I visited a specialist maker of assembly robots who sells through dealers. Dealers keep losing jobs for want of a small six-axis industrial arm that assembles parts and tends machines. They expect to sell 500 a year.

**What it must do**
- Reach 1,021 mm from the vertical base axis to the wrist centre.
- Carry 13 kg with the tool flange pointing down, and 11 kg centred up to 100 mm from the flange in any pose.
- Swing at least 150° each way about the base. The three main axes should reach 130°/s and the wrist axes 230°/s.
- Return to a taught point within 0.1 mm.
- Hold its pose when power is cut, and know its position after being unplugged.

**What it must fit**
- A level pedestal top, 350 mm wide and 450 mm deep, with four M12 bolts on a 250 mm square, centred across its width. The base and its connectors stay within that; cable plugs may overhang.
- Grippers to ISO 9409-1-40-4-M6.
- The maker's own controller: 200 V servo drives, and one motor and encoder cable to the arm.
- Near the tool, customers want air for three double-acting grippers, one free air line and ten 1 A signal wires, with no hoses hanging outside. Supply is about 4 bar.

**Conditions**
- Indoors, dry, IP40.
- No more than 95 kg, for the dealers' light cranes.
- A dealer's fitter must be able to change any main motor with hand tools, without parting the arm's links.

**Money and means**
The arm, without controller, should cost the works no more than €11,000. They have lathes, machining centres, gear cutting, welding, a paint line and assembly benches. Regular suppliers cover mouldings, forgings, extrusions, every common kind of casting, printed parts, sheet metal, heat treatment, rubber and electronics.

The designer's answer:

## What the payload asks of each joint

The 11 kg case governs. With the load 100 mm beyond the flange and the arm stretched level, it hangs 1.03 m from the shoulder joint J2: 11 × 9.81 × 1.03 = 111 N m. The links' own weight adds an estimated 123, so J2 must hold about 235 N m. At the elbow J3 the load gives 11 × 9.81 × 0.646 = 70 N m and the links an estimated 31. J5 sees 11 × 9.81 × 0.19 = 20.5 N m, plus about 1 for the wrist itself. J4 sees much the same when the wrist is bent sideways. The 13 kg case is milder, because that load hangs straight below the wrist.

## Where the axes lie

J2 stands 180 mm ahead of the base axis. From there the links are 385 mm, then 445 mm along the forearm with a 100 mm offset at the elbow: 180 + 385 + √(445² + 100²) = 1,021 mm.

J4, J5 and J6 meet in one point. An offset wrist would leave more room for motors, but each 10 mm that it adds to the lever costs J5 another 1.1 N m, and J5 has little over 1 N m to spare.

The upper arm stands on the left side only. A fork round the elbow would be stiffer, but it needs a second leg and bearing and closes the way to the elbow motor. With one leg the forearm, 75 mm from its centre line to the top of its side covers, folds past a beam whose inner face is 114 mm out or more. The beam is about 138 × 53 mm with 6 mm walls. Even J2's full peak of 647 N m gives only about 10 MPa there, with the hand hole taken out, against a fatigue strength of roughly 50 MPa. Sideways bending and twist are still to be added.

## Gearing without play

One arc minute of backlash at the base is 0.32 mm at the flange, three times the allowed error. That rules out ordinary planetary gearheads, so all six joints use strain wave reducers.

J2 gets a 1,000 W motor of 3.18 N m and a size 40 set. At 100:1 and 70% efficiency it would give 223 N m, too little. At 200:1 the greased set, held to about 4,000 rpm, would turn at only 120°/s. At 160:1 it gives 150°/s, and the reducer's 294 N m is the limit. J1 carries no weight about its axis, so the same set at 100:1 suits it. J3 has 400 W and a size 32 set at 120:1: 1.27 × 120 × 0.7 = 106.7 N m.

Crossed roller bearings carry the tilt at every joint but J5, which has a ball bearing on each side. At J1 that is about 310 N m at rest, before the shoulder's own weight, or an equivalent load of 2 × 310 / 0.124 = 5 kN on the 124 mm roller circle, a tenth of the static rating usual at this size, roughly 50 kN.

Finished reducers with housings would save design work. Buying bare gear sets for every joint but J4 and turning the cases ourselves serves the €11,000 better, since J1 and J2 share one design of steel gear case, output flange and bearing, 1,000 of each a year.

## Motors inside the skin

A J1 motor beside the column would reach 229 mm from the axis, and the pedestal ends at 175. It hangs inside the column instead. The J2 and J3 motors lie along their own axes in the barrels.

A wrist motor is 98 mm long, and the wrist is only 78 mm wide. So the J5 and J6 motors lie across the forearm and drive through toothed belts; a mitre pair turns J6's drive round the corner. Plates that slide set the belt tension.

J4's motor sits 36 mm off its axis and drives a hollow 50:1 reducer through a 22:50 spur pair, which leaves the centre open for cables. The pair's 0.16 mm of play shrinks to 0.16 / 25 / 50 × 190 = 0.024 mm at the load.

## Wires and air through the joints

Seven air lines and two looms would fill about 70% of J4's guide tube, whose bore is 17 mm, and leave them little room to twist. Three double-solenoid valves therefore sit under the forearm's user panel. Only two 6 mm tubes and two looms cross the joints, and those four just fit.

J1's centre is full of motor, so the cables can't twist there. Each loom is spread beside its air tube as a flat band, 24 mm high, standing on edge in a ring-shaped tray. The band turns back at a radius of 20 mm and winds onto a drum on the shoulder. J2 and J3 have rolling loops round the gear cases. At J4 the cables simply twist, in the tube and over the free length behind it.

## Castings for 500 arms

The six housings are A356 aluminium, cast in sand. Iron at the same walls weighs 2.7 times as much and would break the 95 kg limit. Die casting would save machining, but its tools cost too much at this volume and it can't easily form the closed rooms. Sand asks for 1.2° of draft, walls of mostly 5 to 8 mm and up to 2.5 mm of stock on machined faces. One core forms each hollow housing; the wrist needs none.

The shaped covers are moulded in ABS. Flat covers, sheet plates and brackets are laser cut, with no tooling to pay for. Gear cases, flanges and shafts are turned steel.

## Power loss and overruns

All six joints have spring brakes. Gravity can't turn J1 on a level pedestal, but without a brake it could be pushed round. So it shares J2's motor, which is 37 mm longer than the plain one and still ends 9.5 mm above the base's bottom plate. Three lithium cells keep the absolute encoders' counts.

J2 and J3 have steel stops with urethane buffers, 2° past the range. An overrun at full speed and load brings an estimated 129 J at J2, against 145 J that its buffer takes as it yields by 30%; the arm's weight can push that to 34%. J3's 56 J nearly fill its buffer's 57 J, so both buffers must be proved on a rig. J1 has a bare M12 stop bolt.

## Assembly and service

The three main drives are built on the bench. J1 goes into the base, then come the tray, the cables, the ring on the base's rim and the shoulder; J2 and the upper arm; the elbow with J3 and J4; the forearm and wrist. The harness comes in four sections with plugs between them.

Each main motor is held by its adapter's four M5 screws and leaves the gearing closed on the output side. J2's and J3's come out behind round covers. J1's comes out through the bottom of the base. Two eye bolts on the shoulder take the crane.

## Check against the brief

- **Reach:** met, 1,021 mm.
- **Payload:** not yet shown. J2 carries 235 of 294 N m, J3 101 of 106, J4 about 21.5 of 24, J5 about 21.5 of 23, and J6 10.8 of 11 if the load sits 100 mm to the side. J3, J5 and J6 have under a tenth to spare on estimates, so weights and efficiencies must be measured, and stronger motors fitted where they fall short. J3 to J6 can't sustain full speed under these loads: J3 alone would need 101 × 3.49 / 0.7 = 504 W from its 400 W motor. J4's bearing sees about 75 N m of tilt at rest, to be confirmed against the bought unit's rating.
- **Swing:** met as drawn, 170° each way; J1's buffered stop must leave 150°.
- **Speed:** met by gearing, at least 150°/s on the main axes and 260°/s on the wrist. Speed under load is to be tested, once the duty cycle is worked out: at 230°/s J5's load needs 21.5 × 4.01 / 0.7 = 123 W from a 100 W motor.
- **Repeatability:** to be tested.
- **Holding and position memory:** provided, with a brake on every joint; brake torque and battery life are to be tested.
- **Pedestal:** met, 305 × 386 mm with connectors, on 350 × 450; the bolt square is 250 mm.
- **Tool flange and controller cable:** met, with four M6 on 40 mm, a 50 mm spigot and one 60-pole socket.
- **Air and wires:** missed. All of them reach the forearm's panel, 279 mm behind the wrist centre, but from there the gripper's own hoses and wires run outside, over the wrist. Can customers accept that, or is a hollow wrist worth its cost? The valves' least pilot pressure must be confirmed for the 4 bar supply.
- **Mass:** met, 83 of 95 kg.
- **IP40:** to be tested. The running gaps at J1 to J3 are 1 mm, the width of the test wire. At J2 and J3 a sleeve behind the gap leaves only (199.5 − 197.9) / 2 = 0.8 mm, which stops the wire. J4's faces run 0.7 mm apart, since its rim yields by only an estimated 0.05 mm. At J1 the castings yield by an estimated 0.3 mm at the rim under the stretched arm, and by about twice that in a hard stop, so metal faces that close could touch. They keep their 1 mm, and a PET ring 0.5 mm thick, glued to the base's rim, leaves 1 − 0.5 + 0.3 = 0.8 mm where they part most. In a hard stop the shoulder may brush the ring. The user panel's exhaust vent, 2.5 mm wide, opens only into the valves' air passage, not into the housing; it needs a filter against dirt, which isn't in the model yet.
- **Motor change:** met at J2 and J3, where the arm must be propped, since the brake leaves with the motor. For J1 a crane must also lift the arm off its pedestal: do the dealers accept that? Each dealer gets a welded steel stand for the lifted arm, not drawn yet, bolted to its feet and to a level floor so that it can't tip. It is 600 mm high and open 230 mm wide at the top, for a J1 motor that is about 210 mm long with its wave generator. Its floor bolts are 600 mm apart, so even the loaded, stretched arm's 310 N m would pull on them with only 310 / 0.6 = 520 N. A hardened 6 mm pin in the zeroing holes locks J2 or J3, with the upper arm upright, the forearm level and the tool off. The links' 31 N m press on J3's pin, 47 mm from the axis, with 31 / 0.047 = 660 N, or 23 MPa in shear; J2's, at 64 mm, carries less. If the motor can't bring the arm there, a sling from the crane takes its weight while the brake is released.
- **Cost:** not costed; suppliers' prices must settle it before release. Shared main drives, bare gear sets, sand castings and laser-cut plates serve it.
- **Volume:** the processes suit 500 a year.

Three weak spots remain. A full-speed hit on J1's bolt would damage bolt, lugs and reducer, which must then be inspected. That bolt must become a buffered stop that survives the blow, and J1, which is zeroed against it, must get a zeroing pin like J2's; the stop's size has to be worked out, and may cost some of J1's spare 20° of swing. In a J2 or J3 overrun the stop's dowels are heavily loaded: the screws' friction leaves them about 500 and 220 N m. Their bending must be worked out, and thicker ones fitted if they can't bear it. Small voids are likely in thick places of the larger castings, so the first ones are X-rayed before any go into an arm.

The model that follows has neither J1's buffered stop and zeroing pin nor a hollow wrist. The stop and its pin must be settled before release; the hoses and the crane for J1's motor await your answers.

design.py (build123d, millimetres) builds the pieces and their assembly, and ends with product, the parts list, where each made piece names the folder of its shop programs. Its other words: bodies: what moves as one, the first standing still; joins: how the copies of a body hold; joints: a tree, each at 0 in the pose drawn; couples: gears, screws, belts and cables; cables: drawn only; order: each copy with the way it comes from, and how far; show: about six seconds of the product at work; stands: false if it is held, hung or bolted down; mounted: what a wall, door or bench holds; yearly: how many are made in a year; spec: the ratings, loads, sizes and flows of such a product; drives: what moves each axis; tools: tool points with their payload; unit: two parts of one bought reducer or screw. Part 1 of 5:

FILE: design.py
"""Six-axis industrial arm: 1,021 mm reach, 83 kg; it carries 13 kg with the flange down, and 11 kg centred up to 100 mm from the flange in any pose."""
import math
from collections import defaultdict
from functools import cache
from typing import NamedTuple

from build123d import *


# Links. Each has its own frame: X forward, Y to the robot's left, Z up, with the upper arm upright and the forearm level.
J2_AHEAD, J2_HIGH = 180, 475
UPPER_ARM = 385
J4_ABOVE = 100
FOREARM = 445
FLANGE_AHEAD = 90
POSE = {"J1": -170, "J2": 34, "J3": 98, "J4": -84, "J5": -64, "J6": -17}
RANGE = {"J1": (-170, 170), "J2": (-90, 135), "J3": (-80, 165), "J4": (-185, 185), "J5": (-120, 120), "J6": (-360, 360)}

# Shop practice
STOCK = 2.5  # left on a casting for the cutter
DRAFT = math.tan(math.radians(1.2))
CAST_EDGE = 2  # the radius or bevel of a casting's bare edges
LEAD = 0.5  # lead-in of bores and spigots
SEAL_LEAD = math.tan(math.radians(20))  # the slope of a shaft's end that enters a seal against its lip, DIN 3760
SLIP, CASE_PLAY = 0.03, 0.2  # a spigot's clearance; that of a gear case in its milled seat
PITCH = {3: 0.5, 4: 0.7, 5: 0.8, 6: 1, 8: 1.25, 10: 1.5, 12: 1.75, 16: 2}
TAP_DRILL = {3: 2.5, 4: 3.3, 5: 4.2, 6: 5, 8: 6.8, 10: 8.5, 12: 10.2, 16: 14}
CLEAR = {3: 3.4, 4: 4.5, 5: 5.5, 6: 6.6, 8: 9}

# Base
COLUMN_R, BASE_HIGH, BASE_WALL = 149, 290, 8
FOOT_HALF, FOOT_T, FOOT_BOLTS, FOOT_HOLE, FOOT_SEAT, FOOT_SEAT_HIGH = 150, 27, 250, 14.5, 30, 26.5
DATUM, FRONT_DATUM_L, SIDE_DATUM_L, SIDE_DATUM_GAP = 155, 240, 25, 190
BOX_BACK, BOX_HALF, BOX_HIGH, BOX_SLOPE = 213, 96, 191, 0.1
STOP_R, LUG_R, LUG_HIGH, LUG_BLEND = 165, 15, 36, 10
HATCH_D, HATCH_PCD, HATCH_DEEP = 200, 214, 4.5
GAP_RING_T = 0.5  # lies on the base's rim and narrows the running gap under the shoulder
J1_SEAT, J1_DECK, J1_SLOT_R, J1_SLOT, J1_SLOT_W = 214, 212, 126, 36, 20  # the cartridge's seat, the deck, and the harness's slot in it
TRAY_IN, TRAY_R, TRAY_FOOT, TRAY_FLOOR, TRAY_RIM, TRAY_SCREWS_R = 87, 136.5, 211.5, 235, 266, 113  # the tray on whose floor the J1 loops lie
DRUM_IN, DRUM_R, DRUM_GAP, DRUM_SCREWS_R = 68, 90, 1.5, 76  # the drum on the shoulder, round which they wind
J1_WINDOW_R = 96.5  # the shoulder's window is as wide as the deck's slot, so that the harness's sockets and J2's motor plugs pass it beside the drum
STRAND, STRANDS, BAND_BEND, BAND_ENTRY = 6, 4, 19, 42  # each loop is a flat band that stands on edge; the tightest bend at its ends, and how far from the middle they lie level
PLATE_T, PLATE_HALF, PLATE_LOW, PLATE_HIGH = 2, 93, 5, 186
PLATE_SCREWS = [(y, z) for y in (-85, 0, 85) for z in (13, 96, 178) if (y, z) != (0, 96)]

# Shoulder
TURRET_LOW, TURRET_HIGH, SHOULDER_WALL = 291, 447, 7
TURRET = [(149, 345), (147, 378), (140, 411), (128, 436), (110, 448)]  # radius and height
SCOOP = [(-156, 368), (-127, 414), (-109, 460)]  # x and height
NECK_HALF = 116
NECK = [(-40, 300, 438), (0, 300, 456), (40, 302, 479), (80, 305, 514), (120, 311, 556), (155, 328, 571), (190, 378, 574)]  # x, underside, top
CHIN = [(96, 114, 310), (150, 114, 368), (135, 63, 310)]  # three corners of the facet on each side under the barrel
BARREL2_R, BARREL2_FAR, BARREL2_FACE = 105, -127, 121
J2_SEAT = 92
CAP_R, CAP_FRONT, CAP_TOP, CAP_EDGE, CAP_BLEND, CAP_SCREW_R = 105, 46, 486, 461, 4, 93
PAD_Z, PAD_Y, PAD_L, PAD_H, PAD_HOLES = 345, 152, 60, 42, 30
FLOOR_T, LINK_T = 10, 13  # the turret's floor, and a link under its bolts

# Upper arm
HUB2_R, HUB2_IN, HUB2_OUT, HUB2_WEB = 105, 122, 241, 218
HUB3_R, HUB3_IN, HUB3_OUT, HUB3_WEB = 83, 82, 192, 172
ARM_PARTING, ARM_WALL = 162, 6
HUB_WEB_T, LINER_T, LINER_GAP, GLUE = 10, 1, 0.75, 0.05
BEAM = [(45, 77, 148, 232), (120, 74.5, 148, 214), (195, 72, 145, 198), (270, 69, 132, 185), (345, 66.5, 114, 175)]  # z, half width, inner and outer face
DENT_Z, DENT_L, DENT_W, DENT_DEEP = 200, 145, 60, 8
BEAM_HOLES_Z, BEAM_HOLES_X, BEAM_HOLES_Y = 205, 60, 194.5
HAND_HOLES = [(154, 143, 194), (253, 124, 171)]  # in the beam's inner face: z, y of the rim, y of the tie plate behind it
HAND_HOLE_D, HAND_RIM_D, HAND_RIM_T, HAND_PCD = 64, 84, 11, 74
COVER_T, COVER_GAP, COVER_NOTCH = 4, 1.2, 10
LARGE_COVER_R, SMALL_COVER_R, COVER_SCREW_IN = 96, 76, 7

# Elbow
BARREL3_R, BARREL3_FAR, BARREL3_FACE, ELBOW_WALL = 83, -94, 81, 5
ELBOW_FRONT, ELBOW_BACK, TUBE_HALF, TUBE_CORNER, TAIL_HALF = 116.3, 146, 57, 30, 65
SEAM_X, SEAM_TILT = -66, 19  # where the slanted seam crosses the J4 line
TAIL_END = (53, 27, 33)  # half width, below and above the J4 line
TAIL_SCREWS, SCALLOP_R, SCALLOP_EDGE = (54, 42), 5.5, 2  # the tail cover's screws sit in open scallops
J3_SEAT, J4_SEAT, J4_BULKHEAD = 70, 101, -5
J4_PLATE_SCREWS, J4_PLATE_DOWELS = [(y, z) for y in (-19, 30) for z in (-30, 30)], [(15, -30), (15, 30)]
PLATE_DOWEL, PLATE_DOWEL_OUT = (4, 16), 6  # a round one and a diamond pin stand this far out of the J4 motor plate
GEAR_ROOM, GEAR_FLOOR, GEAR_WALL = 1.5, 5, 14  # round the spur pair; x of its chamber's floor and outside

# Forearm
ROOT_FACE, ROOT_WALL, BODY_REAR, BODY_ARC = 117, 10, 187, 13
FORK_HALF, CHEEK_BOSS_R, CHEEK_BOSS_Y = 43, 50, 40
NOTCH = [(0, 389), (16, 387), (58, 358)]  # height, and x of the fork's back wall
SIDE_SCREWS = [(216, -51), (216, 51), (370, -51), (370, 51), (FOREARM + 51, 0)]
SIDE_COVER_HIGH, BULGE_X, BULGE_BLEND, BULGE = 8, 297, 3, (103, 39, 18)  # the bulge's half axes
PANEL_X, PANEL_L, PANEL_W, PANEL_LOW, PANEL_T = 166, 72, 76, 46, 10
TOP_BOSS_X, TOP_BOSS_Y, TOP_BOSS, TOP_BOSS_HIGH = 290, 25, 15, 59
SLEEVE_SEAT, SLEEVE_PILOT, SLEEVE_D, SLEEVE_PCD = 47.5, 76, 91, 84
FORK_WALL, PORT_SEAT, PORT_BORE, PORT_D = 364, 368, 55, 59  # the port behind the wrist, through which a driver reaches the forearm's screws
RIB_X, RIB_Y, RIB_SCREWS_Z = 229, -7, -26  # carries the wrist harness's plugs
BELT_PLATE_SEAT, BELT_PLATE_T, BELT_MOTOR_Z = 43, 4, 21
BELT_PLATE_SCREWS = [(x, z) for x in (259, 335) for z in (9, 37)]
PLASTIC_WALL, PLASTIC_FILLET = 2.4, 1.2  # the fillet lies in a moulding's inside corners, and their outside has one wall more

# Wrist
WRIST_R, WRIST_HALF, NECK_D, NOSE_REAR, NOSE_D, NOSE_FRONT = 52, 39, 80, 56, 82, 84
NOSE_PCD = 73
J5_SEAT, J5_BEARING_Y, J6_SEAT = 39, 25, 46.6
SPLINE_ROOM = 64
MITRE_BACK, CARTRIDGE_D, CARTRIDGE_SEAT, CARTRIDGE_PCD = 18, 24, 32, 32


class Gearset(NamedTuple):
    """A strain wave cup set. The circular spline seats on z = 0; the cup hangs below it."""
    size: int
    d: float
    width: float
    pcd: float
    screw: int
    length: float
    hub_over: float
    hub_d: float
    bore: float
    boss_d: float
    boss_bore: float
    boss_pcd: float
    boss_holes: int
    grams: tuple  # spline, cup, wave generator

    @property
    def pitch_d(self):
        return 2.54 * self.size

    @property
    def cup_end(self):
        return self.hub_over + self.width - self.length

    @property
    def boss_top(self):
        return self.cup_end + round(0.084 * self.pitch_d, 1)


SET_40 = Gearset(40, 135, 17, 120, 6, 53, 7.4, 31.4, 14, 64, 32, 50, 8, (745, 300, 510))
SET_32 = Gearset(32, 110, 14, 100, 5, 44, 6.2, 31.4, 14, 52, 26, 40, 8, (445, 178, 267))
SET_20 = Gearset(20, 70, 7.5, 62, 3, 33.5, 4.7, 20.9, 8, 32, 16, 24, 8, (97, 45, 84))
SET_17 = Gearset(17, 60, 6.5, 54, 3, 32.5, 4.6, 18.8, 8, 27.2, 11, 19, 6, (61, 30, 45))


class Motor(NamedTuple):
    """An AC servomotor. Its face lies on z = 0, its body above, its shaft below, its plugs toward +x."""
    watts: int
    frame: float
    stator: float
    brake: float
    encoder: float
    spigot: float
    pcd: float
    screw: int
    flange: float
    shaft: float
    shaft_l: float
    shoulder: float
    plug: float
    grams: tuple  # stator, rotor, brake, encoder


MOTOR_J1 = MOTOR_J2 = Motor(1000, 80, 103, 37, 24, 70, 90, 5, 8, 14, 35.5, 11.6, 14, (1900, 780, 770, 150))
MOTOR_J3 = Motor(400, 60, 70, 33, 21, 50, 70, 4, 7, 14, 30.5, 10.8, 14, (820, 330, 450, 100))
MOTOR_WRIST = Motor(100, 40, 52, 28, 18, 30, 46, 4, 5, 8, 25, 0, 10, (260, 90, 170, 40))
MOTOR_J4 = MOTOR_WRIST._replace(watts=150, stator=64, grams=(335, 115, 170, 40))


class Stop(NamedTuple):
    """The end stop of J2 or J3: a steel sector with a urethane buffer on each end, which meet a block cast in the arm's hub."""
    wide: float
    high: float
    long: float
    spread: float  # degrees from the sector's middle to a buffer's
    clock: float  # degrees from the harness's notch to the sector's middle
    dowel: tuple  # diameter and length of the two that key it to the gear case


class Drive(NamedTuple):
    """The cartridge of a main axis, in the frame of its gear set."""
    gears: Gearset
    bearing: tuple  # bore, outside, width
    rollers: float  # their circle
    ring_holes: int
    inner_pcd: float
    outer_pcd: float
    seal: tuple
    cup_room: float
    oring: float
    case_d: float
    pilot: float
    flange_d: float
    flange_t: float
    mount_pcd: float
    bearing_seat: float
    out_d: float
    link_pcd: float
    link_pilot: float
    dowel_r: float
    motor_face: float
    motor_way: float  # the spline ring's bore, which passes the wave generator
    window: float  # degrees of the harness's notch
    seat_d: float
    stop: Stop

    @property
    def bearing_face(self):
        return self.bearing_seat - self.bearing[2]

    @property
    def link_face(self):
        return self.bearing_face - OUTPUT_T

    @property
    def loop_r(self):
        return self.case_d / 2 + 7

    @property
    def ring_top(self):
        return self.gears.width + SPLINE_RING_T


OUTPUT_T, SPLINE_RING_T, LEDGE_T = 12, 11, 15
SEAT_DOWEL, SEAT_DOWEL_ANGLE = (6, 16), 105  # a round one and a diamond pin clock each gear case in its casting
WASHER_D, WASHER_T, LINK_RING_D = 21, 4, 56  # under the links' M8 bolts: DIN 7349 at J1 and J2, one ring at J3
STOP_RING_T, STOP_GAP, OVERRUN = 10, 2, 2  # the stop's ring, its running gap, and the degrees past the range at which it meets
FOIL = 0.15  # a diamond-coated friction shim under each flexspline, so that its screws hold the peak torque
LARGE = Drive(SET_40, (80, 165, 22), 124, 10, 97, 148, (70, 90, 10), 105, 107, 170, 160, 194, 10, 182, -43, 112, 62, 36, 48, 36, 100, 32, 198, Stop(22, 46, 50, 31, 18, (8, 40)))  # J1 and J2
SMALL = Drive(SET_32, (55, 120, 15), 85, 8, 65, 105, (50, 72, 8), 84, 88, 126, 122, 150, 8, 138, -35, 78, 42, 26, 33, 31, 80, 30, 155, Stop(19, 37, 29, 26, 22.5, (6, 32)))  # J3

# J4: a closed hollow strain wave unit, size 20, behind a spur pair
UNIT_D, UNIT_T, UNIT_PCD, UNIT_BODY, UNIT_DEEP, UNIT_OUT = 95, 8, 84, 74, 25.5, 19
UNIT_BORE, UNIT_SHAFT, UNIT_OUT_D, UNIT_OUT_PCD, UNIT_IN, UNIT_IN_D, UNIT_IN_PCD = 21, 26, 62, 46, 31.5, 34, 27.5
MODULE, PINION_TEETH, WHEEL_TEETH, GEAR_W, BACKLASH = 1, 22, 50, 7, 0.08
J4_CENTRES = MODULE * (PINION_TEETH + WHEEL_TEETH) / 2
J4_PLATE_T, GUIDE_D, GUIDE_BORE, GUIDE_SEAT_D = 12, 19, 17, 26
J4_SEAL, GUIDE_SEAL = (40, 47, 4), (25, 35, 4)  # outside and inside the hollow shaft
J4_SHAFT_TIP, GUIDE_SEAT_TIP = 36.8, 22.5  # the ends that enter these seals taper to these diameters, DIN 3760
BUSH_D, BUSH_FLANGE, BUSH_FLANGE_T = 35, 38, 1.5  # carries the guide tube's front end

# J5 and J6: belts of 3 mm pitch, then J6's mitre pair
BELT_PITCH, BELT_TEETH, BELT_W, PULLEY_TEETH, PULLEY_W, PULLEY_Y = 3, 120, 6, 24, 8.5, 53.3
BELT_CENTRES = (BELT_TEETH - PULLEY_TEETH) * BELT_PITCH / 2
BELT_MOTOR_X = FOREARM - math.sqrt(BELT_CENTRES ** 2 - BELT_MOTOR_Z ** 2)
MITRE_TEETH, MITRE_FACE = 20, 4.3
J5_BEARING, SUPPORT_BEARING, J6_BEARING, SHAFT_BEARING, PILOT_BEARING = (55, 72, 9), (30, 42, 7), (50, 66, 8), (8, 16, 5), (5, 11, 5)
SHIM_T, WRIST_SHAFT, FLAT = 1, 7.99, 3.5

# Where the harness is tied down on each side of a joint
TIE_T, TIE_HALF, TIE_SCREWS, TIE_WINDOW = 2, 11, [(0, -5.5), (0, 5.5)], (6, 5)  # sheet, half width, screws, the ties' window
BRACKET_SCREW_R, BRACKET_FACE, BRACKET_TIE = 93, 123, 36  # the base's bracket: the cables lie on the face at that radius
TIE_LOOM_X, TIE_POST_Y, TIE_POST_D, TIE_OFF, TIE_REACH = 7, 22, 10, 4, 12  # the upper arm's plates: their posts stand TIE_OFF past a hand hole's middle, their ties TIE_REACH further
ARM_EARTH = (20, 187, 168)  # behind the lower hand hole
# The plugs, wide and thick. The hybrid one passes the windows at J2 and J3; turned lengthwise the others pass the guide tube beside a loom.
LOOM_PLUGS, PLUG_L, SOCKET_L, PLUG_IN = {"Hybrid power": (27, 10), "Power": (27, 8), "Signal": (26, 6)}, 12, 22, 6
SHROUD, UNION_D, UNION_L = 1.5, 11, 32  # the sockets' wall; the air tubes' unions
JUNCTION_IN, JUNCTION_SINK, JUNCTION_FACE, JUNCTION_DEEP = 9, 7, 18, 62  # a junction bracket's screws inside the cover's rim and under its seat; its plugs further in and further down
JUNCTION_HALF, JUNCTION_NECK, LOOM_TIE_BACK = 30, 19, 20  # half its width under the plugs, and where J4's looms are tied, that far behind them
WINDOW_W, LANE = 13, 3.6  # the windows at J2 and J3; half the spacing of the four cables in J4

# Zeroing. J1 is turned onto its stop bolt, and a jig pins the tool flange's dowel hole to the nose ring's screw holes for J6.
# J2 to J5 take a pin, under their covers, in two reamed holes that line up with the upper arm upright and the forearm and wrist level.
# J2's and J3's also lock the joint while its motor is changed. J4's lie so far in that the turned forearm bares less than 0.5 of its hole.
ZERO_PIN, WRIST_PIN, J4_ZERO, J5_ZERO = 6, 3, (-38.5, -38.5), (-42, 0)

# Tool flange: ISO 9409-1-40-4-M6
TOOL_SPIGOT, TOOL_BORE, TOOL_BORE_DEEP, TOOL_PCD, TOOL_HOLES_DEEP = 50, 25, 9.5, 40, 9

UP = (Align.CENTER, Align.CENTER, Align.MIN)


# ---------------------------------------------------------------- Sketches and features

def polar(r, angle):
    return r * math.cos(math.radians(angle)), r * math.sin(math.radians(angle))


def ring(pcd, count, start=0):
    return [polar(pcd / 2, start + 360 * k / count) for k in range(count)]


def shifted(at, points):
    return [(at[0] + x, at[1] + y) for x, y in points]


def corners(x, y):
    return [(x, y), (-x, y), (-x, -y), (x, -y)]


def facing(way, at, x=0, y=0, z=0):
    """The plane whose normal points that way, at that place along the axis. On the X planes its own x and y run along Y and Z, on the Y planes along X and Z."""
    sign, axis = (1 if way[0] == "+" else -1), way[1]
    origin = {"X": (at, y, z), "Y": (x, at, z), "Z": (x, y, at)}[axis]
    return Plane(origin, x_dir={"X": (0, sign, 0), "Y": (-sign, 0, 0), "Z": (1, 0, 0)}[axis], z_dir=[sign * (axis == a) for a in "XYZ"])


def outline(points):
    """A face through corners (x, y) or (x, y, radius)."""
    stops = []
    for before, here, after in zip(points[-1:] + points[:-1], points, points[1:] + points[:1]):
        p = Vector(*here[:2])
        if len(here) == 2 or not here[2]:
            stops.append([p])
            continue
        a, b = (Vector(*before[:2]) - p).normalized(), (Vector(*after[:2]) - p).normalized()
        half = math.radians(a.get_angle(b)) / 2
        stops.append([p + a * (here[2] / math.tan(half)), p + (a + b).normalized() * (here[2] / math.sin(half) - here[2]), p + b * (here[2] / math.tan(half))])
    edges = []
    for here, after in zip(stops, stops[1:] + stops[:1]):
        if len(here) == 3:
            edges.append(Edge.make_three_point_arc(*here))
        if (after[0] - here[-1]).length > 1e-6:
            edges.append(Edge.make_line(here[-1], after[0]))
    face = Face(Wire(edges))
    return face if face.normal_at().Z > 0 else -face


def panel(x0, x1, y0, y1, r=0):
    return outline([(x0, y0, r), (x1, y0, r), (x1, y1, r), (x0, y1, r)])


def section(x0, x1, below, above, r):
    """A rounded section whose sides lean in from the parting line y = 0 by the draft."""
    return outline([(x1, 0), (x1 - above * DRAFT, above, r), (x0 + above * DRAFT, above, r), (x0, 0), (x0 + below * DRAFT, -below, r), (x1 - below * DRAFT, -below, r)])


def lofted(sections, ruled=False):
    return Solid.make_loft([s.outer_wire() for s in sections], ruled)


def spun(points, at=Plane.XY):
    """The outline (radius, height, corner radius), revolved about the plane's normal."""
    return Solid.revolve(at * (Plane.XZ * outline(points)), 360, Axis(at.origin, at.z_dir))


def prism(face, at, high):
    return Solid.extrude(at * face, at.z_dir * high)


def between(axis, low, high, pull="Y", reach=150):
    """The slab from low to high along an axis, with draft on both faces: it is that thick at reach from the parting."""
    along, up = (Vector(*[a == b for b in "XYZ"]) for a in (axis, pull))
    at, over = Plane((0, 0, 0), x_dir=along, z_dir=along.cross(up)), reach * DRAFT
    return prism(section(low - over, high + over, 300, 300, 0), at.offset(-600), 1200)


def ellipsoid(long, wide, high):
    with BuildPart() as egg:
        with BuildSketch(Plane.XZ):
            Ellipse(long, wide)
            Rectangle(3 * long, 2 * wide, align=(Align.CENTER, Align.MIN), mode=Mode.SUBTRACT)
        revolve(axis=Axis.X)
    return egg.part.solid() if high == wide else egg.part.solid().transform_geometry(Matrix([[1, 0, 0, 0], [0, 1, 0, 0], [0, 0, high / wide, 0]]))


def arc_slot(r, angle, width):
    with BuildSketch() as slot:
        SlotArc(Edge.make_circle(r, start_angle=-angle / 2, end_angle=angle / 2), width)
    return slot.sketch.face()


def seam(both, *bodies):
    """The edges along which the faces of these bodies meet."""
    skins = [Compound(body.faces()) for body in bodies]
    return [e for e in both.edges() if all(skin.distance_to(e.position_at(t)) < 0.01 for t in (0.3, 0.7) for skin in skins)]


def blended(first, second, r, less=()):
    """Two bodies as one, with a fillet where their faces meet."""
    both = first.fuse(second).solid()
    for opening in less:
        both = both.cut(opening).solid()
    return both.fillet(r, seam(both, first, second))


class Facing(NamedTuple):
    """A face milled flat: all that stands over the plane within the outline goes."""
    name: str
    at: Plane
    shape: Face
    high: float = 7

    def solids(self):
        return [prism(self.shape, self.at, self.high)]


class Pocket(NamedTuple):
    """A pocket whose floor is the plane."""
    name: str
    at: Plane
    shape: Face
    high: float
    tool: float = 20

    def solids(self):
        return [prism(self.shape, self.at, self.high)]


class Seat(NamedTuple):
    """A round recess whose floor is the plane. rough: the hole that is there already; a fit has a lead-in at its mouth; back: a face that looks away from the spindle."""
    name: str
    at: Plane
    d: float
    high: float
    rough: float = 0
    fit: bool = False
    back: bool = False

    def solids(self):
        r, mouth = self.d / 2, [(self.d / 2, self.high - LEAD), (self.d / 2 + LEAD, self.high)]
        return [spun([(0, 0), (r, 0), *(mouth if self.fit else [(r, self.high)]), (0, self.high)], self.at)]


class Holes(NamedTuple):
    """Holes down from the plane. kind: drill, tap, ream, flat (a counterbore or spot face) or bore (a counterbore that fits); over: metal above the plane."""
    name: str
    at: Plane
    points: list
    d: float
    deep: float
    kind: str = "drill"
    through: bool = False
    over: float = 0

    @property
    def drill(self):
        return {"tap": TAP_DRILL.get(self.d), "ream": round(self.d, 1) - 0.2, "bore": self.d - 0.3}.get(self.kind, self.d)

    @property
    def drilled(self):
        """How deep the drill's full diameter goes."""
        if self.kind == "tap":
            return self.deep + PITCH[self.d] * (4 if self.through else 2)
        return self.deep + (self.kind == "ream") + 0.5 * self.through

    def solids(self):
        r, core = self.d / 2, self.drill / 2
        if self.kind in ("flat", "bore"):
            end = [(0, -self.deep)]
        else:
            end = [(core, -self.deep)] * (core < r) + [(core, -self.drilled)] * (self.drilled > self.deep) + [(0, -self.drilled - core * math.tan(math.radians(20)))]
        one = spun([(0, self.over), (r, self.over), (r, -self.deep), *end])
        return [one.moved(self.at.location * Pos(x, y)) for x, y in self.points]


def machine(cuts):
    """Takes each machined feature out of the part being built."""
    for cut in cuts:
        add(cut.solids(), mode=Mode.SUBTRACT)


class Turned(NamedTuple):
    """A turned piece from z = start upward: each step is a diameter and the z at which it ends. tip: the diameter to which its top end tapers, to enter a seal."""
    start: float
    outside: list
    inside: list = []
    edge: float = LEAD
    tip: float = 0

    def profile(self):
        """(radius, z) round the half section, up the outside and down the inside, every square outer corner chamfered."""
        def side(steps):
            return [(d / 2, z) for (d, end), begin in zip(steps, [self.start] + [s[1] for s in steps]) for z in (begin, end)]
        *flank, (r, top) = side(self.outside)
        flank += [(r, top - (r - self.tip / 2) / SEAL_LEAD), (self.tip / 2, top)] if self.tip else [(r, top)]
        plain = flank + side(self.inside or [(0, top)])[::-1]
        points = []
        for a, p, b in zip(plain[-1:] + plain[:-1], plain, plain[1:] + plain[:1]):
            back, on = math.dist(a, p), math.dist(p, b)
            c = min(self.edge, back / 2.5, on / 2.5)
            if p[0] > 0 and c > 0.15 and math.isclose((p[0] - a[0]) * (b[1] - p[1]) - (p[1] - a[1]) * (b[0] - p[0]), back * on):
                points += [tuple(u + (v - u) * c / n for u, v in zip(p, q)) for q, n in ((a, back), (b, on))]
            else:
                points.append(p)
        return points


def turned(blank, cuts=()):
    with BuildPart() as piece:
        with BuildSketch(Plane.XZ):
            Polygon(*blank.profile(), align=None)
        revolve(axis=Axis.Z)
        machine(cuts)
    return piece.part


def mount_bolts(drive, notched=True):
    return ring(drive.mount_pcd, 12)[notched:]


def seat_dowels(drive):
    return ring(drive.mount_pcd, 2, SEAT_DOWEL_ANGLE)


def cartridge_seat(drive, at, high, rough):
    """Where a drive cartridge is bolted in; the plane's x points to its harness notch."""
    return [Seat("cartridge seat", at, drive.seat_d, high, drive.pilot - 2 * STOCK),
            Seat("cartridge pilot", at.offset(-LEDGE_T - 2), drive.pilot, LEDGE_T + 2, rough, fit=True),
            Holes("cartridge bolts", at, mount_bolts(drive), drive.gears.screw, LEDGE_T, "tap", True),
            Holes("cartridge dowels", at, seat_dowels(drive), SEAT_DOWEL[0], SEAT_DOWEL[1] / 2 + 1, "ream")]


def dowel_spot(drive):
    return polar(drive.dowel_r, 180 / drive.ring_holes)


def link_joint(drive, at):
    """Where a link is bolted to a cartridge's output flange; the plane looks at the flange."""
    return [Seat("output pilot", at.offset(-LINK_T - 4), drive.link_pilot, LINK_T + 4, drive.link_pilot - 2 * STOCK, fit=True),
            Holes("output bolts", at, ring(drive.link_pcd, 8, 22.5), CLEAR[8], LINK_T + 2, through=True),
            Holes("output dowel", at, [dowel_spot(drive)], 6, 7, "ream")]


def bolt_seats(drive, at):
    if drive is SMALL:
        return Seat("link ring seat", at, LINK_RING_D + 1, STOCK, drive.link_pilot)
    return Holes("washer seats", at, ring(drive.link_pcd, 8, 22.5), WASHER_D + 1, 0, "flat", over=5)


def cover_screws(r):
    return ring(2 * (r - COVER_SCREW_IN), 3, 90)


def cover_seat(r, at):
    floor = at.offset(-COVER_T)
    return [Seat("cover recess", floor, 2 * (r + COVER_GAP), COVER_T + 1, 2 * (r - 16)), Holes("cover screws", floor, cover_screws(r), 4, 9, "tap", True)]


def cover_lip(r, inner, face, way):
    """The room's outline past the lip under a round cover, from the outside in; way is the sign of outward."""
    return [(0, face + way), (r - 14, face + way), (r - 14, face - way * 13, 2), (inner, face - way * 13, 3)]


def junction_pad(r, at):
    """Where a junction bracket's foot lies, sunk in the lip under a round cover; its x points to the axis."""
    return Plane(at.from_local_coords((JUNCTION_IN - r, 0, -COVER_T - JUNCTION_SINK)), x_dir=at.x_dir, z_dir=at.z_dir)


def junction_boss(pad):
    return prism(panel(-16, 4.5, -TIE_HALF - 1, TIE_HALF + 1, 4), pad, -13)


def junction_seat(pad):
    return [Pocket("junction bracket seat", pad, panel(-7.5, 12, -TIE_HALF - 2, TIE_HALF + 2, 4.5), JUNCTION_SINK, 8), Holes("junction bracket screws", pad, TIE_SCREWS, 4, 9.5, "tap")]


# ---------------------------------------------------------------- Base

@cache
def base_skin():
    top = lambda x: BOX_HIGH + BOX_SLOPE * (BOX_BACK + x)
    lean = (FOOT_HALF - BOX_HALF) * DRAFT
    with BuildPart() as skin:
        add(spun([(0, -9), (COLUMN_R + 9, -9), (COLUMN_R + 9, FOOT_T - 4), (COLUMN_R, FOOT_T - 1, 8), (COLUMN_R, BASE_HIGH + 9), (0, BASE_HIGH + 9)]))
        edge = [(FOOT_HALF + FOOT_HALF * DRAFT, 0), (FOOT_HALF, FOOT_HALF, 8), (-FOOT_HALF, FOOT_HALF, 8), (-FOOT_HALF - 3 * lean, 0), (-FOOT_HALF, -FOOT_HALF, 8), (FOOT_HALF, -FOOT_HALF, 8)]
        plan = prism(outline(edge), Plane.XY.offset(-20), 400)
        plate = prism(section(-15, FOOT_T + FOOT_BOLTS / 2 * DRAFT, 170, 170, 0), Plane((170, 0, 0), x_dir=(0, 0, 1), z_dir=(-1, 0, 0)), 340)
        add(plan, mode=Mode.INTERSECT)
        for half in (plate & plan).solid().split(Plane.XZ, Keep.BOTH):
            add(half.fillet(CAST_EDGE, [e for e in seam(half, plate, plan) if e.center().Z > 0]))
        flare = [(-112, BOX_HALF, 25), (-100, BOX_HALF + 12), (-90, BOX_HALF)]
        box = prism(outline([(-BOX_BACK - 20, BOX_HALF), *flare, *[(x, -y, *r) for x, y, *r in flare[::-1]], (-BOX_BACK - 20, -BOX_HALF)]), Plane.XY.offset(-20), 300)
        box = (box & lofted([across(x) * section(-30, top(x) + 2, 120, 120, 0) for x in (-80, -BOX_BACK - 30)])).solid()
        box = box.fillet(5, [e for e in box.edges() if e.center().Z > BOX_HIGH - 9 and min(abs(v.Y) for v in e.vertices()) > BOX_HALF - 1 and min(v.X for v in e.vertices()) < -101])
        add(box & between("X", -BOX_BACK - 1.5, 0, reach=BOX_HALF))
        with Locations(*[(-BOX_BACK - 1.5, y, 0) for y in (-BOX_HALF, BOX_HALF)]):  # cast bevels, in which the connector plate's face runs out
            Box(2 * CAST_EDGE, 2 * CAST_EDGE, 2 * BASE_HIGH, rotation=(0, 0, 45), mode=Mode.SUBTRACT)
        with Locations((-STOP_R, 0, BASE_HIGH - LUG_HIGH)):  # lug of the stop bolt
            with Locations((LUG_R, 0, 0)):
                lug = Box(4 * LUG_R, 2 * LUG_R, LUG_HIGH + 20, align=UP, mode=Mode.PRIVATE)
        lug = lug.fillet(LUG_R - 0.5, lug.edges().filter_by(Axis.Z).group_by(Axis.X)[0])
        lug = lug.fillet(9, lug.faces().sort_by(Axis.Z)[0].edges().filter_by(lambda e: e.center().X < -STOP_R + 2 * LUG_R))
        add(blended(Solid.make_cylinder(COLUMN_R, 2 * LUG_HIGH + 20, Plane.XY.offset(BASE_HIGH - 2 * LUG_HIGH)), lug.solid(), LUG_BLEND))
        pad = prism(section(-20, FOOT_T - 5, FRONT_DATUM_L / 2, FRONT_DATUM_L / 2, 0), Plane((170, 0, 0), x_dir=(0, 0, 1), z_dir=(-1, 0, 0)), 25) & between("X", 0, DATUM + 1.5, reach=FRONT_DATUM_L / 2)
        add(pad & between("X", -100, 0, reach=0).moved(Pos(DATUM, 0, FOOT_T - 5 - CAST_EDGE / 2) * Rot(0, -45, 0)))  # the front datum, bevelled on top
        for x in (-1, 1):  # side datum pads
            at = facing("+Y", FOOT_HALF - 1, x=x * (SIDE_DATUM_GAP + SIDE_DATUM_L) / 2, z=FOOT_T / 2)
            extrude(at * panel(-SIDE_DATUM_L / 2, SIDE_DATUM_L / 2, -9, 9, 2), DATUM + 2 - FOOT_HALF + 1, taper=2)
        add(between("Z", -1.5, 400) & prism(panel(-300, 300, -300, 300), Plane.XY.offset(BASE_HIGH + STOCK), -400), mode=Mode.INTERSECT)
    return skin.part


@cache
def base_room():
    inner, deck, pilot = COLUMN_R - BASE_WALL, J1_DECK, LARGE.pilot / 2 - STOCK
    with BuildPart() as room:
        add(spun([(0, -9), (HATCH_D / 2, -9), (HATCH_D / 2, 13, 3), (inner, 13, 8), (inner, deck - 8, 6), (104, deck - 8, 5), (98, J1_SEAT - LEDGE_T, 3), (pilot, J1_SEAT - LEDGE_T, 3),
                  (pilot, J1_SEAT + STOCK), (97.5, J1_SEAT + STOCK), (101, deck, 3), (inner, deck, 6), (inner, BASE_HIGH + 9), (0, BASE_HIGH + 9)]))
        add(lofted([facing("-X", x) * panel(-BOX_HALF + BASE_WALL, BOX_HALF - BASE_WALL, 9, high, 8) for x, high in ((-BOX_BACK + 10, BOX_HIGH - 7), (-95, BOX_HIGH + 2))]))
        add(prism(box_mouth(), facing("-X", -BOX_BACK + 12), 22))
    return room.part


def box_mouth():
    return panel(-BOX_HALF + 18, BOX_HALF - 18, PLATE_LOW + 15, PLATE_HIGH - 15, 10)


TRAY_SCREWS, DRUM_SCREWS = ring(2 * TRAY_SCREWS_R, 6, 30), ring(2 * DRUM_SCREWS_R, 6, 30)
BAND_OUT, BAND_IN = TRAY_R - STRAND / 2, DRUM_R + STRAND / 2  # the radii of a J1 loop's fixed and turning runs


def base_cuts():
    under, deck, rear = facing("-Z", 0), Plane((0, 0, J1_SEAT), x_dir=(-1, 0, 0), z_dir=(0, 0, 1)), facing("-X", -BOX_BACK)
    return [Facing("mounting face", under, panel(-BOX_BACK - 8, DATUM + 8, -DATUM - 8, DATUM + 8)),
            Pocket("front datum", facing("-Z", FOOT_T), panel(DATUM, DATUM + 21, -FOOT_HALF, FOOT_HALF, 10), FOOT_T),
            Pocket("side datum", facing("-Z", FOOT_T), panel(-FOOT_HALF, FOOT_HALF, -DATUM - 21, -DATUM, 10), FOOT_T),
            Seat("hatch recess", under.offset(-HATCH_DEEP), HATCH_PCD + 14, HATCH_DEEP, HATCH_D),
            Holes("hatch screws", under.offset(-HATCH_DEEP), ring(HATCH_PCD, 4, 45), 4, 9, "tap", True),
            Holes("foot bolts", under, corners(FOOT_BOLTS / 2, FOOT_BOLTS / 2), FOOT_HOLE, FOOT_T + 1, through=True),
            Facing("top face", facing("+Z", BASE_HIGH), panel(-STOP_R - 20, COLUMN_R + 5, -COLUMN_R - 5, COLUMN_R + 5)),
            *cartridge_seat(LARGE, deck, STOCK + 1, LARGE.pilot - 2 * STOCK),
            Pocket("harness slot", facing("+Z", J1_SEAT - 12), Rot(0, 0, 180) * arc_slot(J1_SLOT_R, J1_SLOT, J1_SLOT_W), 16, 16),
            Pocket("bracket seat", deck, panel(BRACKET_SCREW_R - 4, BRACKET_FACE, -TIE_HALF - 6, TIE_HALF + 6, 5), STOCK + 1, 10),
            Holes("bracket screws", deck, shifted((BRACKET_SCREW_R, 0), TIE_SCREWS), 4, 10, "tap"),
            Holes("tray feet", facing("+Z", TRAY_FOOT), TRAY_SCREWS, 14, 0, "flat", over=2),
            Holes("tray screws", facing("+Z", TRAY_FOOT), TRAY_SCREWS, 4, 8, "tap", True),
            Holes("stop bolt", facing("+Z", BASE_HIGH), [(-STOP_R, 0)], 12, 23, "tap"),
            Holes("foot bolt seats", facing("+Z", FOOT_SEAT_HIGH), corners(FOOT_BOLTS / 2, FOOT_BOLTS / 2), FOOT_SEAT, 0, "flat", over=3),
            Facing("connector plate face", rear, panel(-BOX_HALF - 3, BOX_HALF + 3, -3, BOX_HIGH + 6)),
            Holes("connector plate screws", rear, PLATE_SCREWS, 4, 7, "tap")]


def make_base():
    with BuildPart() as base:
        add(base_skin())
        add(base_room(), mode=Mode.SUBTRACT)
        machine(base_cuts())
    return base.part


def gap_ring_flat():
    return pierced(disc(2 * COLUMN_R - 1), (2 * (COLUMN_R - BASE_WALL) + 1, [(0, 0)]))


def make_gap_ring():
    return flat_piece(gap_ring_flat(), GAP_RING_T)


# ---------------------------------------------------------------- Shoulder

def across(x):
    """The plane across X whose own x runs up and whose y is the pull of the pattern."""
    return Plane((x, 0, 0), x_dir=(0, 0, 1), z_dir=(-1, 0, 0))


def turret(wall=0.0, low=TURRET_LOW - 9):
    with BuildPart() as body:
        with BuildSketch(Plane.XZ):
            with BuildLine():
                points = [(r - wall * lean, z - wall * rise) for (r, z), lean, rise in zip(TURRET, (1, 1, 0.95, 0.8, 0.3), (0, 0.1, 0.35, 0.65, 1))]
                Spline(*points, tangents=((0, 1), (-1, 0.2)))
                Polyline(points[-1], (0, points[-1][1] + 4), (0, low), (points[0][0], low), points[0])
            make_face()
        revolve(axis=Axis.Z)
        if wall:
            fillet(body.edges().filter_by(GeomType.CIRCLE).sort_by(Axis.Z)[0], 5)
    return body.part.solid().rotate(Axis.Z, 180)


def rear_scoop(wall=0.0):
    """The slope at the turret's back, which the elbow's tail passes."""
    lean = 140 * DRAFT
    return lofted([Pos(x + 1.15 * wall, 0, z) * outline([(0, 0), (lean, 140), (-100, 140), (-100, -140), (lean, -140)]) for x, z in SCOOP])


def neck(wall=0.0, drop=0.0):
    lean = (1.1, 1.1, 1.25, 1.4, 1.3, 1.1, 1.1)
    return lofted([across(x) * section(low + wall * (1 + (x > 130) * 0.6), high - wall * k - drop, NECK_HALF - wall, NECK_HALF - wall, 22 - wall) for (x, low, high), k in zip(NECK, lean)])


def chin_facets(wall=0.0):
    """What lies outside the two facets."""
    corners = {side: [Vector(x, side * y, z) for x, y, z in CHIN] for side in (1, -1)}
    return [prism(panel(-60, 200, -150, 150), Plane(a, x_dir=b - a, z_dir=(b - a).cross(c - a) * side).offset(-wall), 80) for side, (a, b, c) in corners.items()]


def cap_plan(grow=0.0, corner=12):
    with BuildSketch() as plan:
        Circle(CAP_R + grow)
        with Locations((CAP_FRONT + grow, 0)):
            Rectangle(200, 300, align=(Align.MIN, Align.CENTER), mode=Mode.SUBTRACT)
        fillet(plan.vertices().filter_by(lambda v: abs(v.Y) > 1), corner)
    return plan.sketch.face()


CAP_SCREWS = [polar(CAP_SCREW_R, a) for a in (72, 180, 288)]
J2_AXIS, BARREL2_END = facing("+Y", 0, x=J2_AHEAD, z=J2_HIGH), facing("-Y", BARREL2_FAR, x=J2_AHEAD, z=J2_HIGH)
J2_JUNCTION = junction_pad(LARGE_COVER_R, BARREL2_END)


@cache
def shoulder_skin():
    far, near = BARREL2_FAR, BARREL2_FACE + STOCK
    barrel = spun([(0, far), (BARREL2_R - 0.5, far, 5), (BARREL2_R - 0.5 - far * DRAFT, 0), (BARREL2_R - 0.4, near), (0, near)], J2_AXIS)
    under_cap = Plane.XY.offset(TURRET_HIGH - 20)
    with BuildPart() as skin:
        add(blended(blended(turret().cut(rear_scoop()).solid(), neck(), 12, [prism(cap_plan(-STOCK), under_cap, 90)]), barrel, 6))
        column = Solid.make_cylinder(COLUMN_R + 0.2, J2_HIGH)
        add([facet.cut(column, barrel.translate((0, 0, -0.3))) for facet in chin_facets()], mode=Mode.SUBTRACT)
        add(prism(cap_plan(-STOCK), under_cap, 20 + STOCK))
        for way, side in (("+Y", 1), ("-Y", -1)):  # pads of the lifting eyes
            extrude(facing(way, side * 138, z=PAD_Z) * panel(-PAD_L / 2, PAD_L / 2, -PAD_H / 2, PAD_H / 2, 5), PAD_Y + 2 - 138, taper=3)
        for way in ("+Y", "-Y"):  # the lug that meets the stop bolt
            extrude(facing(way, 0) * panel(*sorted(x * (-1 if way == "+Y" else 1) for x in (COLUMN_R - 5, STOP_R + 12)), TURRET_LOW - 12, 368, 2), 10, taper=2)
        add(between("Z", TURRET_LOW - 1.5, 700), mode=Mode.INTERSECT)
    return skin.part


@cache
def shoulder_room():
    inner, floor, pilot = BARREL2_R - SHOULDER_WALL, TURRET_LOW + FLOOR_T, LARGE.pilot / 2 - STOCK
    with BuildPart() as room:
        add(turret(SHOULDER_WALL, floor))
        add(rear_scoop(SHOULDER_WALL), mode=Mode.SUBTRACT)
        add(neck(SHOULDER_WALL).cut(*chin_facets(SHOULDER_WALL)))
        add(spun([*cover_lip(LARGE_COVER_R, inner, BARREL2_FAR, -1), (inner + 2, 0), (inner, BARREL2_FACE + 9), (0, BARREL2_FACE + 9)], J2_AXIS))
        add(spun([(pilot, J2_SEAT - LEDGE_T, 3), (inner + 6, J2_SEAT - LEDGE_T, 3), (inner + 6, J2_SEAT + STOCK), (pilot, J2_SEAT + STOCK)], J2_AXIS), mode=Mode.SUBTRACT)
        add(junction_boss(J2_JUNCTION), mode=Mode.SUBTRACT)
        add(spun([(0, floor - 2), (75, floor - 2), (58, TURRET_LOW + LINK_T + 1.5, 8), (0, TURRET_LOW + LINK_T + 1.5)]), mode=Mode.SUBTRACT)
        add(prism(cap_plan(8, 20), Plane.XY.offset(TURRET_HIGH - 10), 90), mode=Mode.SUBTRACT)  # the cap's seat
        for way, side in (("+Y", 1), ("-Y", -1)):
            add(prism(panel(-PAD_L / 2 + 3, PAD_L / 2 - 3, -12, 12, 11), facing(way, side * (PAD_Y - 27), z=PAD_Z), 23), mode=Mode.SUBTRACT)
        add(prism(cap_plan(-STOCK), Plane.XY.offset(TURRET_HIGH + STOCK), 70))
        with BuildSketch(Plane.XY.offset(TURRET_HIGH - 12)):  # the opening under the cap
            Circle(CAP_SCREW_R - 9)
            with Locations((CAP_FRONT - 5, 0)):
                Rectangle(200, 300, align=(Align.MIN, Align.CENTER), mode=Mode.SUBTRACT)
        extrude(amount=20)
        with Locations((0, 0, TURRET_LOW - 9)):
            Cylinder(LARGE.link_pilot / 2 - STOCK, 30, align=UP)
    return room.part


def shoulder_cuts():
    under, top, ledge = facing("-Z", TURRET_LOW), facing("+Z", TURRET_HIGH), J2_AXIS.offset(J2_SEAT)
    pads = [facing(way, side * PAD_Y, z=PAD_Z) for way, side in (("+Y", 1), ("-Y", -1))]
    return [Facing("underside", under, panel(-COLUMN_R - 5, STOP_R + 17, -COLUMN_R - 5, COLUMN_R + 5)),
            *link_joint(LARGE, under),
            Pocket("J1 harness window", under.offset(-FLOOR_T - 3), Rot(0, 0, 180) * arc_slot(J1_WINDOW_R, LARGE.window, J1_SLOT_W), FLOOR_T + 3, 12),
            Holes("drum screws", under, DRUM_SCREWS, 3, 7, "tap"),
            Pocket("cap seat", top, cap_plan(0.6), 42),
            Holes("cap screws", top, CAP_SCREWS, 4, 10, "tap", True),
            bolt_seats(LARGE, facing("+Z", TURRET_LOW + LINK_T)),
            Seat("barrel face", J2_AXIS.offset(BARREL2_FACE), 2 * BARREL2_R + 6, STOCK + 0.5, 2 * BARREL2_R - 16),
            *cartridge_seat(LARGE, ledge, BARREL2_FACE - J2_SEAT, LARGE.pilot - 2 * STOCK),
            Pocket("harness window", ledge.offset(-LEDGE_T - 2), arc_slot(LARGE.loop_r, LARGE.window, WINDOW_W), LEDGE_T + 2, 12),
            *cover_seat(LARGE_COVER_R, BARREL2_END),
            *junction_seat(J2_JUNCTION),
            *[Pocket("eye pad", at, panel(-PAD_L / 2 - 5, PAD_L / 2 + 5, -PAD_H / 2 - 5, PAD_H / 2 + 5, 10), 3) for at in pads],
            *[Holes("eye bolt threads", at, [(-PAD_HOLES / 2, 0), (PAD_HOLES / 2, 0)], 10, 19.5, "tap") for at in pads]]


def make_shoulder():
    with BuildPart() as shoulder:
        add(shoulder_skin())
        add(shoulder_room(), mode=Mode.SUBTRACT)
        machine(shoulder_cuts())
    return shoulder.part


def screw_wells(points, floor, d, high=90):
    """Tapered wells for screw heads in a moulded cover, or with a greater d the walls round them."""
    return [Solid.make_cone(d / 2, d / 2 + high * DRAFT, high, Plane((x, y, floor))) for x, y in points]


def core_pins(screws, d, floor):
    return [Solid.make_cylinder(d / 2, floor + 1, Plane((x, y, -1))) for x, y in screws]

def moulded(outside, room, screws, screw, hole, floor):
    """A cover's outer form and the core's, both standing on z = 0; the screws sit in wells."""
    head = 2 * screw + 1
    return outside.cut(*screw_wells(screws, floor, head)), [room.cut(*screw_wells(screws, -2, head + 1.6 * PLASTIC_WALL)), *core_pins(screws, hole, floor)]


def cover(form):
    with BuildPart() as shell:
        add(form[0])
        add(form[1], mode=Mode.SUBTRACT)
    return shell.part


CAP_FLOOR = 3


@cache
def shoulder_cap_form():
    def solid(wall):
        with BuildPart() as dome:
            with BuildSketch(Plane.XZ):
                with BuildLine():
                    edge = (CAP_R + 3 - wall, CAP_EDGE - 9 - wall / 2)
                    Spline((0, CAP_TOP - wall), (55, CAP_TOP - 5.5 - wall), (92 - wall / 2, CAP_EDGE + 5 - wall), edge, tangents=((1, 0), (0.5, -1)))
                    Polyline(edge, (edge[0] + 5, edge[1] - 10), (0, edge[1] - 10), (0, CAP_TOP - wall))
                make_face()
            revolve(axis=Axis.Z)
        low = TURRET_HIGH - bool(wall)
        top = blended(dome.part.solid().rotate(Axis.Z, 180), neck(drop=1.15 * wall), CAP_BLEND + wall, [prism(panel(-300, 300, -300, 300), Plane.XY.offset(low - 2), -150)])
        skirt = lofted([Pos(0, 0, low + z) * cap_plan(-wall - z * DRAFT, 12 - wall) for z in (0, 50)])
        cap = (top & skirt).solid()
        return cap.fillet(PLASTIC_FILLET + PLASTIC_WALL - wall, seam(cap, top, skirt)).translate((0, 0, -TURRET_HIGH))
    return moulded(solid(0), solid(PLASTIC_WALL), CAP_SCREWS, 4, CLEAR[4], CAP_FLOOR)


def make_shoulder_cap():
    return cover(shoulder_cap_form())


def round_cover_cuts(r):
    notch = panel(r - COVER_SCREW_IN - COVER_NOTCH / 2, r + 8, -COVER_NOTCH / 2, COVER_NOTCH / 2, COVER_NOTCH / 2)
    return [Pocket("screw recess", Plane.XY.offset(COVER_FLOOR), Rot(0, 0, a) * notch, COVER_T - COVER_FLOOR, 8) for a in (90, 210, 330)]


COVER_FLOOR = 1.6


def make_round_cover(r):
    with BuildPart() as disc:
        Cylinder(r, COVER_T, align=UP)
        with Locations(*cover_screws(r)):
            Hole(CLEAR[4] / 2)
        machine(round_cover_cuts(r))
    return disc.part


# ---------------------------------------------------------------- Upper arm (J2 at the origin, J3 above it)

HUBS = [(LARGE, 0, HUB2_R, HUB2_IN, HUB2_OUT, HUB2_WEB, LARGE_COVER_R, J2_SEAT - LARGE.link_face),
        (SMALL, UPPER_ARM, HUB3_R, HUB3_IN, HUB3_OUT, HUB3_WEB, SMALL_COVER_R, J3_SEAT - SMALL.link_face)]


def stop_arc(drive):
    """Where the hub's stop block stands, and the angle between its middle and the sector's when a buffer meets it."""
    low, high = RANGE["J2"] if drive is LARGE else [90 - a for a in RANGE["J3"][::-1]]
    return (low + high) / 2 + drive.stop.clock, 180 - (high - low) / 2 - OVERRUN


def buffer_end(drive, angle, along, side=1):
    """A point on the end face that looks back toward +x, of a buffer whose middle lies at that angle."""
    (x, y), (u, v) = polar(along, angle), polar(drive.stop.long / 2, angle - 90)
    return x + u, side * (y + v)


def stop_wedge(drive, angle, near, far):
    """What lies between the end faces of two buffers at plus and minus that angle."""
    return outline([buffer_end(drive, angle, along, side) for along, side in ((near, -1), (far, -1), (far, 1), (near, 1))])


def stop_block(drive):
    middle, free = stop_arc(drive)
    root = math.sqrt(((drive.out_d - ARM_WALL) / 2) ** 2 - (drive.stop.long / 2) ** 2)  # it grows out of the wall round the output bolts
    return Rot(0, 0, middle) * (stop_wedge(drive, free - drive.stop.spread, root, drive.case_d) & disc(drive.case_d - 7)).face()


def zero_r(drive):
    return drive.out_d / 2 + STOP_GAP + ZERO_PIN


def zero_hole(drive):
    return polar(zero_r(drive), 180 + drive.stop.clock)


def hand_hole(hub):
    """The rim of the hand hole next to hub 0 or 1; its x points to that hub."""
    z, rim, _ = HAND_HOLES[hub]
    return Plane((0, rim, z), x_dir=(0, 0, 2 * hub - 1), z_dir=(0, -1, 0))


def tie_pad(hub):
    """The face of the two posts that carry a tie plate, behind that hand hole."""
    _, rim, pad = HAND_HOLES[hub]
    return Plane(hand_hole(hub).location * Pos(TIE_OFF, 0, rim - pad))


TIE_POSTS, HAND_SCREWS = [(0, -TIE_POST_Y), (0, TIE_POST_Y)], ring(HAND_PCD, 3, 180)
EARTH_PAD = Plane(ARM_EARTH, x_dir=(0, 0, 1), z_dir=(0, -1, 0))


def beam(wall=0.0):
    ends = {0: 22, len(BEAM) - 1: -4}
    rows = [(z + ends.get(k, 0) * bool(wall), half, inner, outer - (5 if k == 0 else -1.5 if k in ends else 0) * bool(wall)) for k, (z, half, inner, outer) in enumerate(BEAM)]
    return lofted([Pos(0, ARM_PARTING, z) * section(-half + wall, half - wall, ARM_PARTING - inner - wall, outer - wall - ARM_PARTING, 11 - wall) for z, half, inner, outer in rows])


def dent(wall=0.0):
    radius = (DENT_W ** 2 / 4 + DENT_DEEP ** 2) / (2 * DENT_DEEP)
    slope = math.degrees(math.atan2(BEAM[1][3] - BEAM[3][3], BEAM[3][0] - BEAM[1][0]))
    place = Pos(0, BEAM[2][3] - 0.5, DENT_Z) * Rot(slope, 0, 0) * Pos(0, radius - DENT_DEEP, 0) * Rot(0, 90, 0) * Rot(90, 0, 0)
    return ellipsoid(radius * DENT_L / DENT_W + wall, radius + wall, radius + wall).moved(place)


@cache
def upper_arm_skin():
    body = beam().cut(dent()).solid()
    for _, z, r, inner, outer, *_ in HUBS:
        middle = r + 0.8
        hub = spun([(0, inner - STOCK), (middle - (ARM_PARTING - inner + STOCK) * DRAFT, inner - STOCK), (middle, ARM_PARTING), (middle - (outer - ARM_PARTING) * DRAFT, outer, 4), (0, outer)], facing("+Y", 0, z=z))
        body = blended(body, hub, 14 if z == 0 else 10)
    with BuildPart() as skin:
        add(body)
        for rim in map(hand_hole, (0, 1)):
            deep = ARM_PARTING - rim.origin.Y
            add(Solid.make_cone(HAND_RIM_D / 2 + deep * DRAFT, HAND_RIM_D / 2, deep + STOCK, rim.offset(-deep)))
    return skin.part


@cache
def upper_arm_room():
    with BuildPart() as room:
        add(beam(ARM_WALL))
        add(dent(ARM_WALL), mode=Mode.SUBTRACT)
        for drive, z, *_, web, _, _ in HUBS:
            add([Solid.make_cylinder(drive.case_d / 2 + 2, 300, facing("+Y", 0, z=z)), Solid.make_cylinder(drive.seat_d / 2 + 4, 90, facing("+Y", web, z=z))], mode=Mode.SUBTRACT)
        with Locations(*[facing("+Y", BEAM_HOLES_Y - 16, x=x * (BEAM_HOLES_X + 4), z=BEAM_HOLES_Z) for x in (-1, 1)]):
            Cylinder(12, 20, align=UP, mode=Mode.SUBTRACT)
        for rim in map(hand_hole, (0, 1)):
            add(Solid.make_cylinder(HAND_RIM_D / 2, HAND_RIM_T, rim.offset(-HAND_RIM_T)), mode=Mode.SUBTRACT)
            mouth, behind = HAND_HOLE_D / 2 - STOCK, HAND_RIM_D / 2 - ARM_WALL
            add(spun([(0, 9), (mouth, 9), (mouth, -HAND_RIM_T), (behind, -HAND_RIM_T, 2), (behind, -30), (0, -30)], rim))
        posts = [pad.shift_origin(pad.from_local_coords(at)) for pad in map(tie_pad, (0, 1)) for at in TIE_POSTS]
        add([Solid.make_cylinder(TIE_POST_D / 2, 20, at.offset(-18.5)) for at in (*posts, EARTH_PAD)], mode=Mode.SUBTRACT)
        for drive, z, r, face, outer, web, cover_r, boss in HUBS:
            inner, pot, bore, top, mouth = drive.seat_d / 2 - 1.5, drive.out_d / 2, drive.link_pilot / 2 - STOCK, web + HUB_WEB_T, cover_r - 14
            add(spun([(0, face - 9), (inner, face - 9), (inner, web, 3), (pot, web, 2), (pot, boss - STOCK), (bore, boss - STOCK), (bore, boss + LINK_T + 1.5), (pot - ARM_WALL, boss + LINK_T + 1.5, 2),
                      (pot - ARM_WALL, top, 5), (mouth, top, 3), (mouth, outer + 1), (0, outer + 1)], facing("+Y", 0, z=z)))
            add(prism(stop_block(drive), facing("-Y", web + 1, z=z), web + 1 - boss + STOCK), mode=Mode.SUBTRACT)
    return room.part


def upper_arm_cuts():
    cuts = []
    for drive, z, r, face, outer, web, cover_r, boss in HUBS:
        seat = facing("-Y", boss, z=z)
        cuts += [Seat("hub face", facing("-Y", face, z=z), 2 * r + 6, STOCK + 0.5, drive.flange_d),
                 Seat("liner room", seat.offset(3), drive.seat_d + 2 * LINER_GAP, boss - 3 - face, drive.seat_d - 3),
                 Seat("output face", seat, drive.case_d + 1, STOCK + 0.5, drive.link_pilot - 2 * STOCK),
                 *link_joint(drive, seat),
                 Holes("zero pin", facing("-Y", web, z=z), [zero_hole(drive)], ZERO_PIN, HUB_WEB_T, "ream", True),
                 *cover_seat(cover_r, facing("+Y", outer, z=z)),
                 bolt_seats(drive, facing("+Y", boss + LINK_T, z=z))]
    for rim, pad in ((hand_hole(hub), tie_pad(hub)) for hub in (0, 1)):
        cuts += [Seat("hand hole face", rim, HAND_RIM_D + 3, STOCK + 0.5, HAND_HOLE_D - 2 * STOCK),
                 Seat("hand hole", rim.offset(-HAND_RIM_T - 2), HAND_HOLE_D, HAND_RIM_T + 2, HAND_HOLE_D - 2 * STOCK),
                 Holes("hand hole screws", rim, HAND_SCREWS, 3, 7, "tap"),
                 Holes("post faces", pad, TIE_POSTS, TIE_POST_D + 2, 0, "flat", over=3), Holes("tie plate screws", pad, TIE_POSTS, 4, 7.5, "tap")]
    cuts += [Holes("earth face", EARTH_PAD, [(0, 0)], TIE_POST_D + 2, 0, "flat", over=3), Holes("earth screw", EARTH_PAD, [(0, 0)], 4, 7.5, "tap")]
    spots, at = [(-BEAM_HOLES_X, 0), (BEAM_HOLES_X, 0)], facing("+Y", BEAM_HOLES_Y, z=BEAM_HOLES_Z)
    return [*cuts, Holes("spot faces", at, spots, 13, 0, "flat", over=5), Holes("tooling threads", at, spots, 6, 9, "tap")]


def make_upper_arm():
    with BuildPart() as arm:
        add(upper_arm_skin())
        add(upper_arm_room(), mode=Mode.SUBTRACT)
        machine(upper_arm_cuts())
    return arm.part


def hand_hole_cover_flat():
    return pierced(disc(HAND_RIM_D), (CLEAR[3], HAND_SCREWS))


def make_hand_hole_cover():
    return flat_piece(hand_hole_cover_flat(), PLATE_T)


# ---------------------------------------------------------------- Elbow (J3 at the origin)

J3_AXIS, BARREL3_END = facing("+Y", 0), facing("-Y", BARREL3_FAR)
J3_JUNCTION = junction_pad(SMALL_COVER_R, BARREL3_END)
SEAM = Plane((SEAM_X, 0, J4_ABOVE), x_dir=(math.sin(math.radians(SEAM_TILT)), 0, math.cos(math.radians(SEAM_TILT))), z_dir=(-math.cos(math.radians(SEAM_TILT)), 0, math.sin(math.radians(SEAM_TILT))))
SEAM_UP, SEAM_DOWN = 60, 56
WHEEL_ROOM, PINION_ROOM = [MODULE * (teeth + 2) + 2 * GEAR_ROOM for teeth in (WHEEL_TEETH, PINION_TEETH)]


def elbow_tube(wall=0.0):
    def cut(at, down, up, half):
        return at * section(-down + wall, up - wall, half - wall, half - wall, TUBE_CORNER - wall)
    line = lambda x: Pos(0, 0, J4_ABOVE) * across(x).location
    tilted = Plane((-12, 0, J4_ABOVE), x_dir=(0.15, 0, 1), z_dir=(-1, 0, 0.15))
    return lofted([cut(line(ELBOW_FRONT + 6), TUBE_HALF + 0.6, TUBE_HALF + 0.6, TUBE_HALF), cut(line(78), TUBE_HALF + 0.6, TUBE_HALF + 0.6, TUBE_HALF), cut(line(34), TUBE_HALF + 0.6, TUBE_HALF + 0.6, TUBE_HALF + 1),
                   cut(tilted, TUBE_HALF + 1.5, TUBE_HALF + 1.5, TUBE_HALF + 5), cut(SEAM.offset(6), SEAM_DOWN, SEAM_UP + 2, TAIL_HALF + 0.4)])


@cache
def elbow_skin():
    far, near = BARREL3_FAR, BARREL3_FACE + STOCK
    trunk = elbow_tube() & between("X", -200, ELBOW_FRONT + 1.5, reach=TUBE_HALF) & between("X", -200, -1.5, reach=TAIL_HALF).moved(SEAM.location * Rot(0, 90, 0) * Rot(0, 0, 180) * Pos(3, 0, 0))
    with BuildPart() as skin:
        add(blended(trunk.solid(), spun([(0, far), (BARREL3_R - 0.4, far, 4), (BARREL3_R - 0.4 - far * DRAFT, 0), (BARREL3_R - 0.2, near), (0, near)], J3_AXIS), 10))
    return skin.part
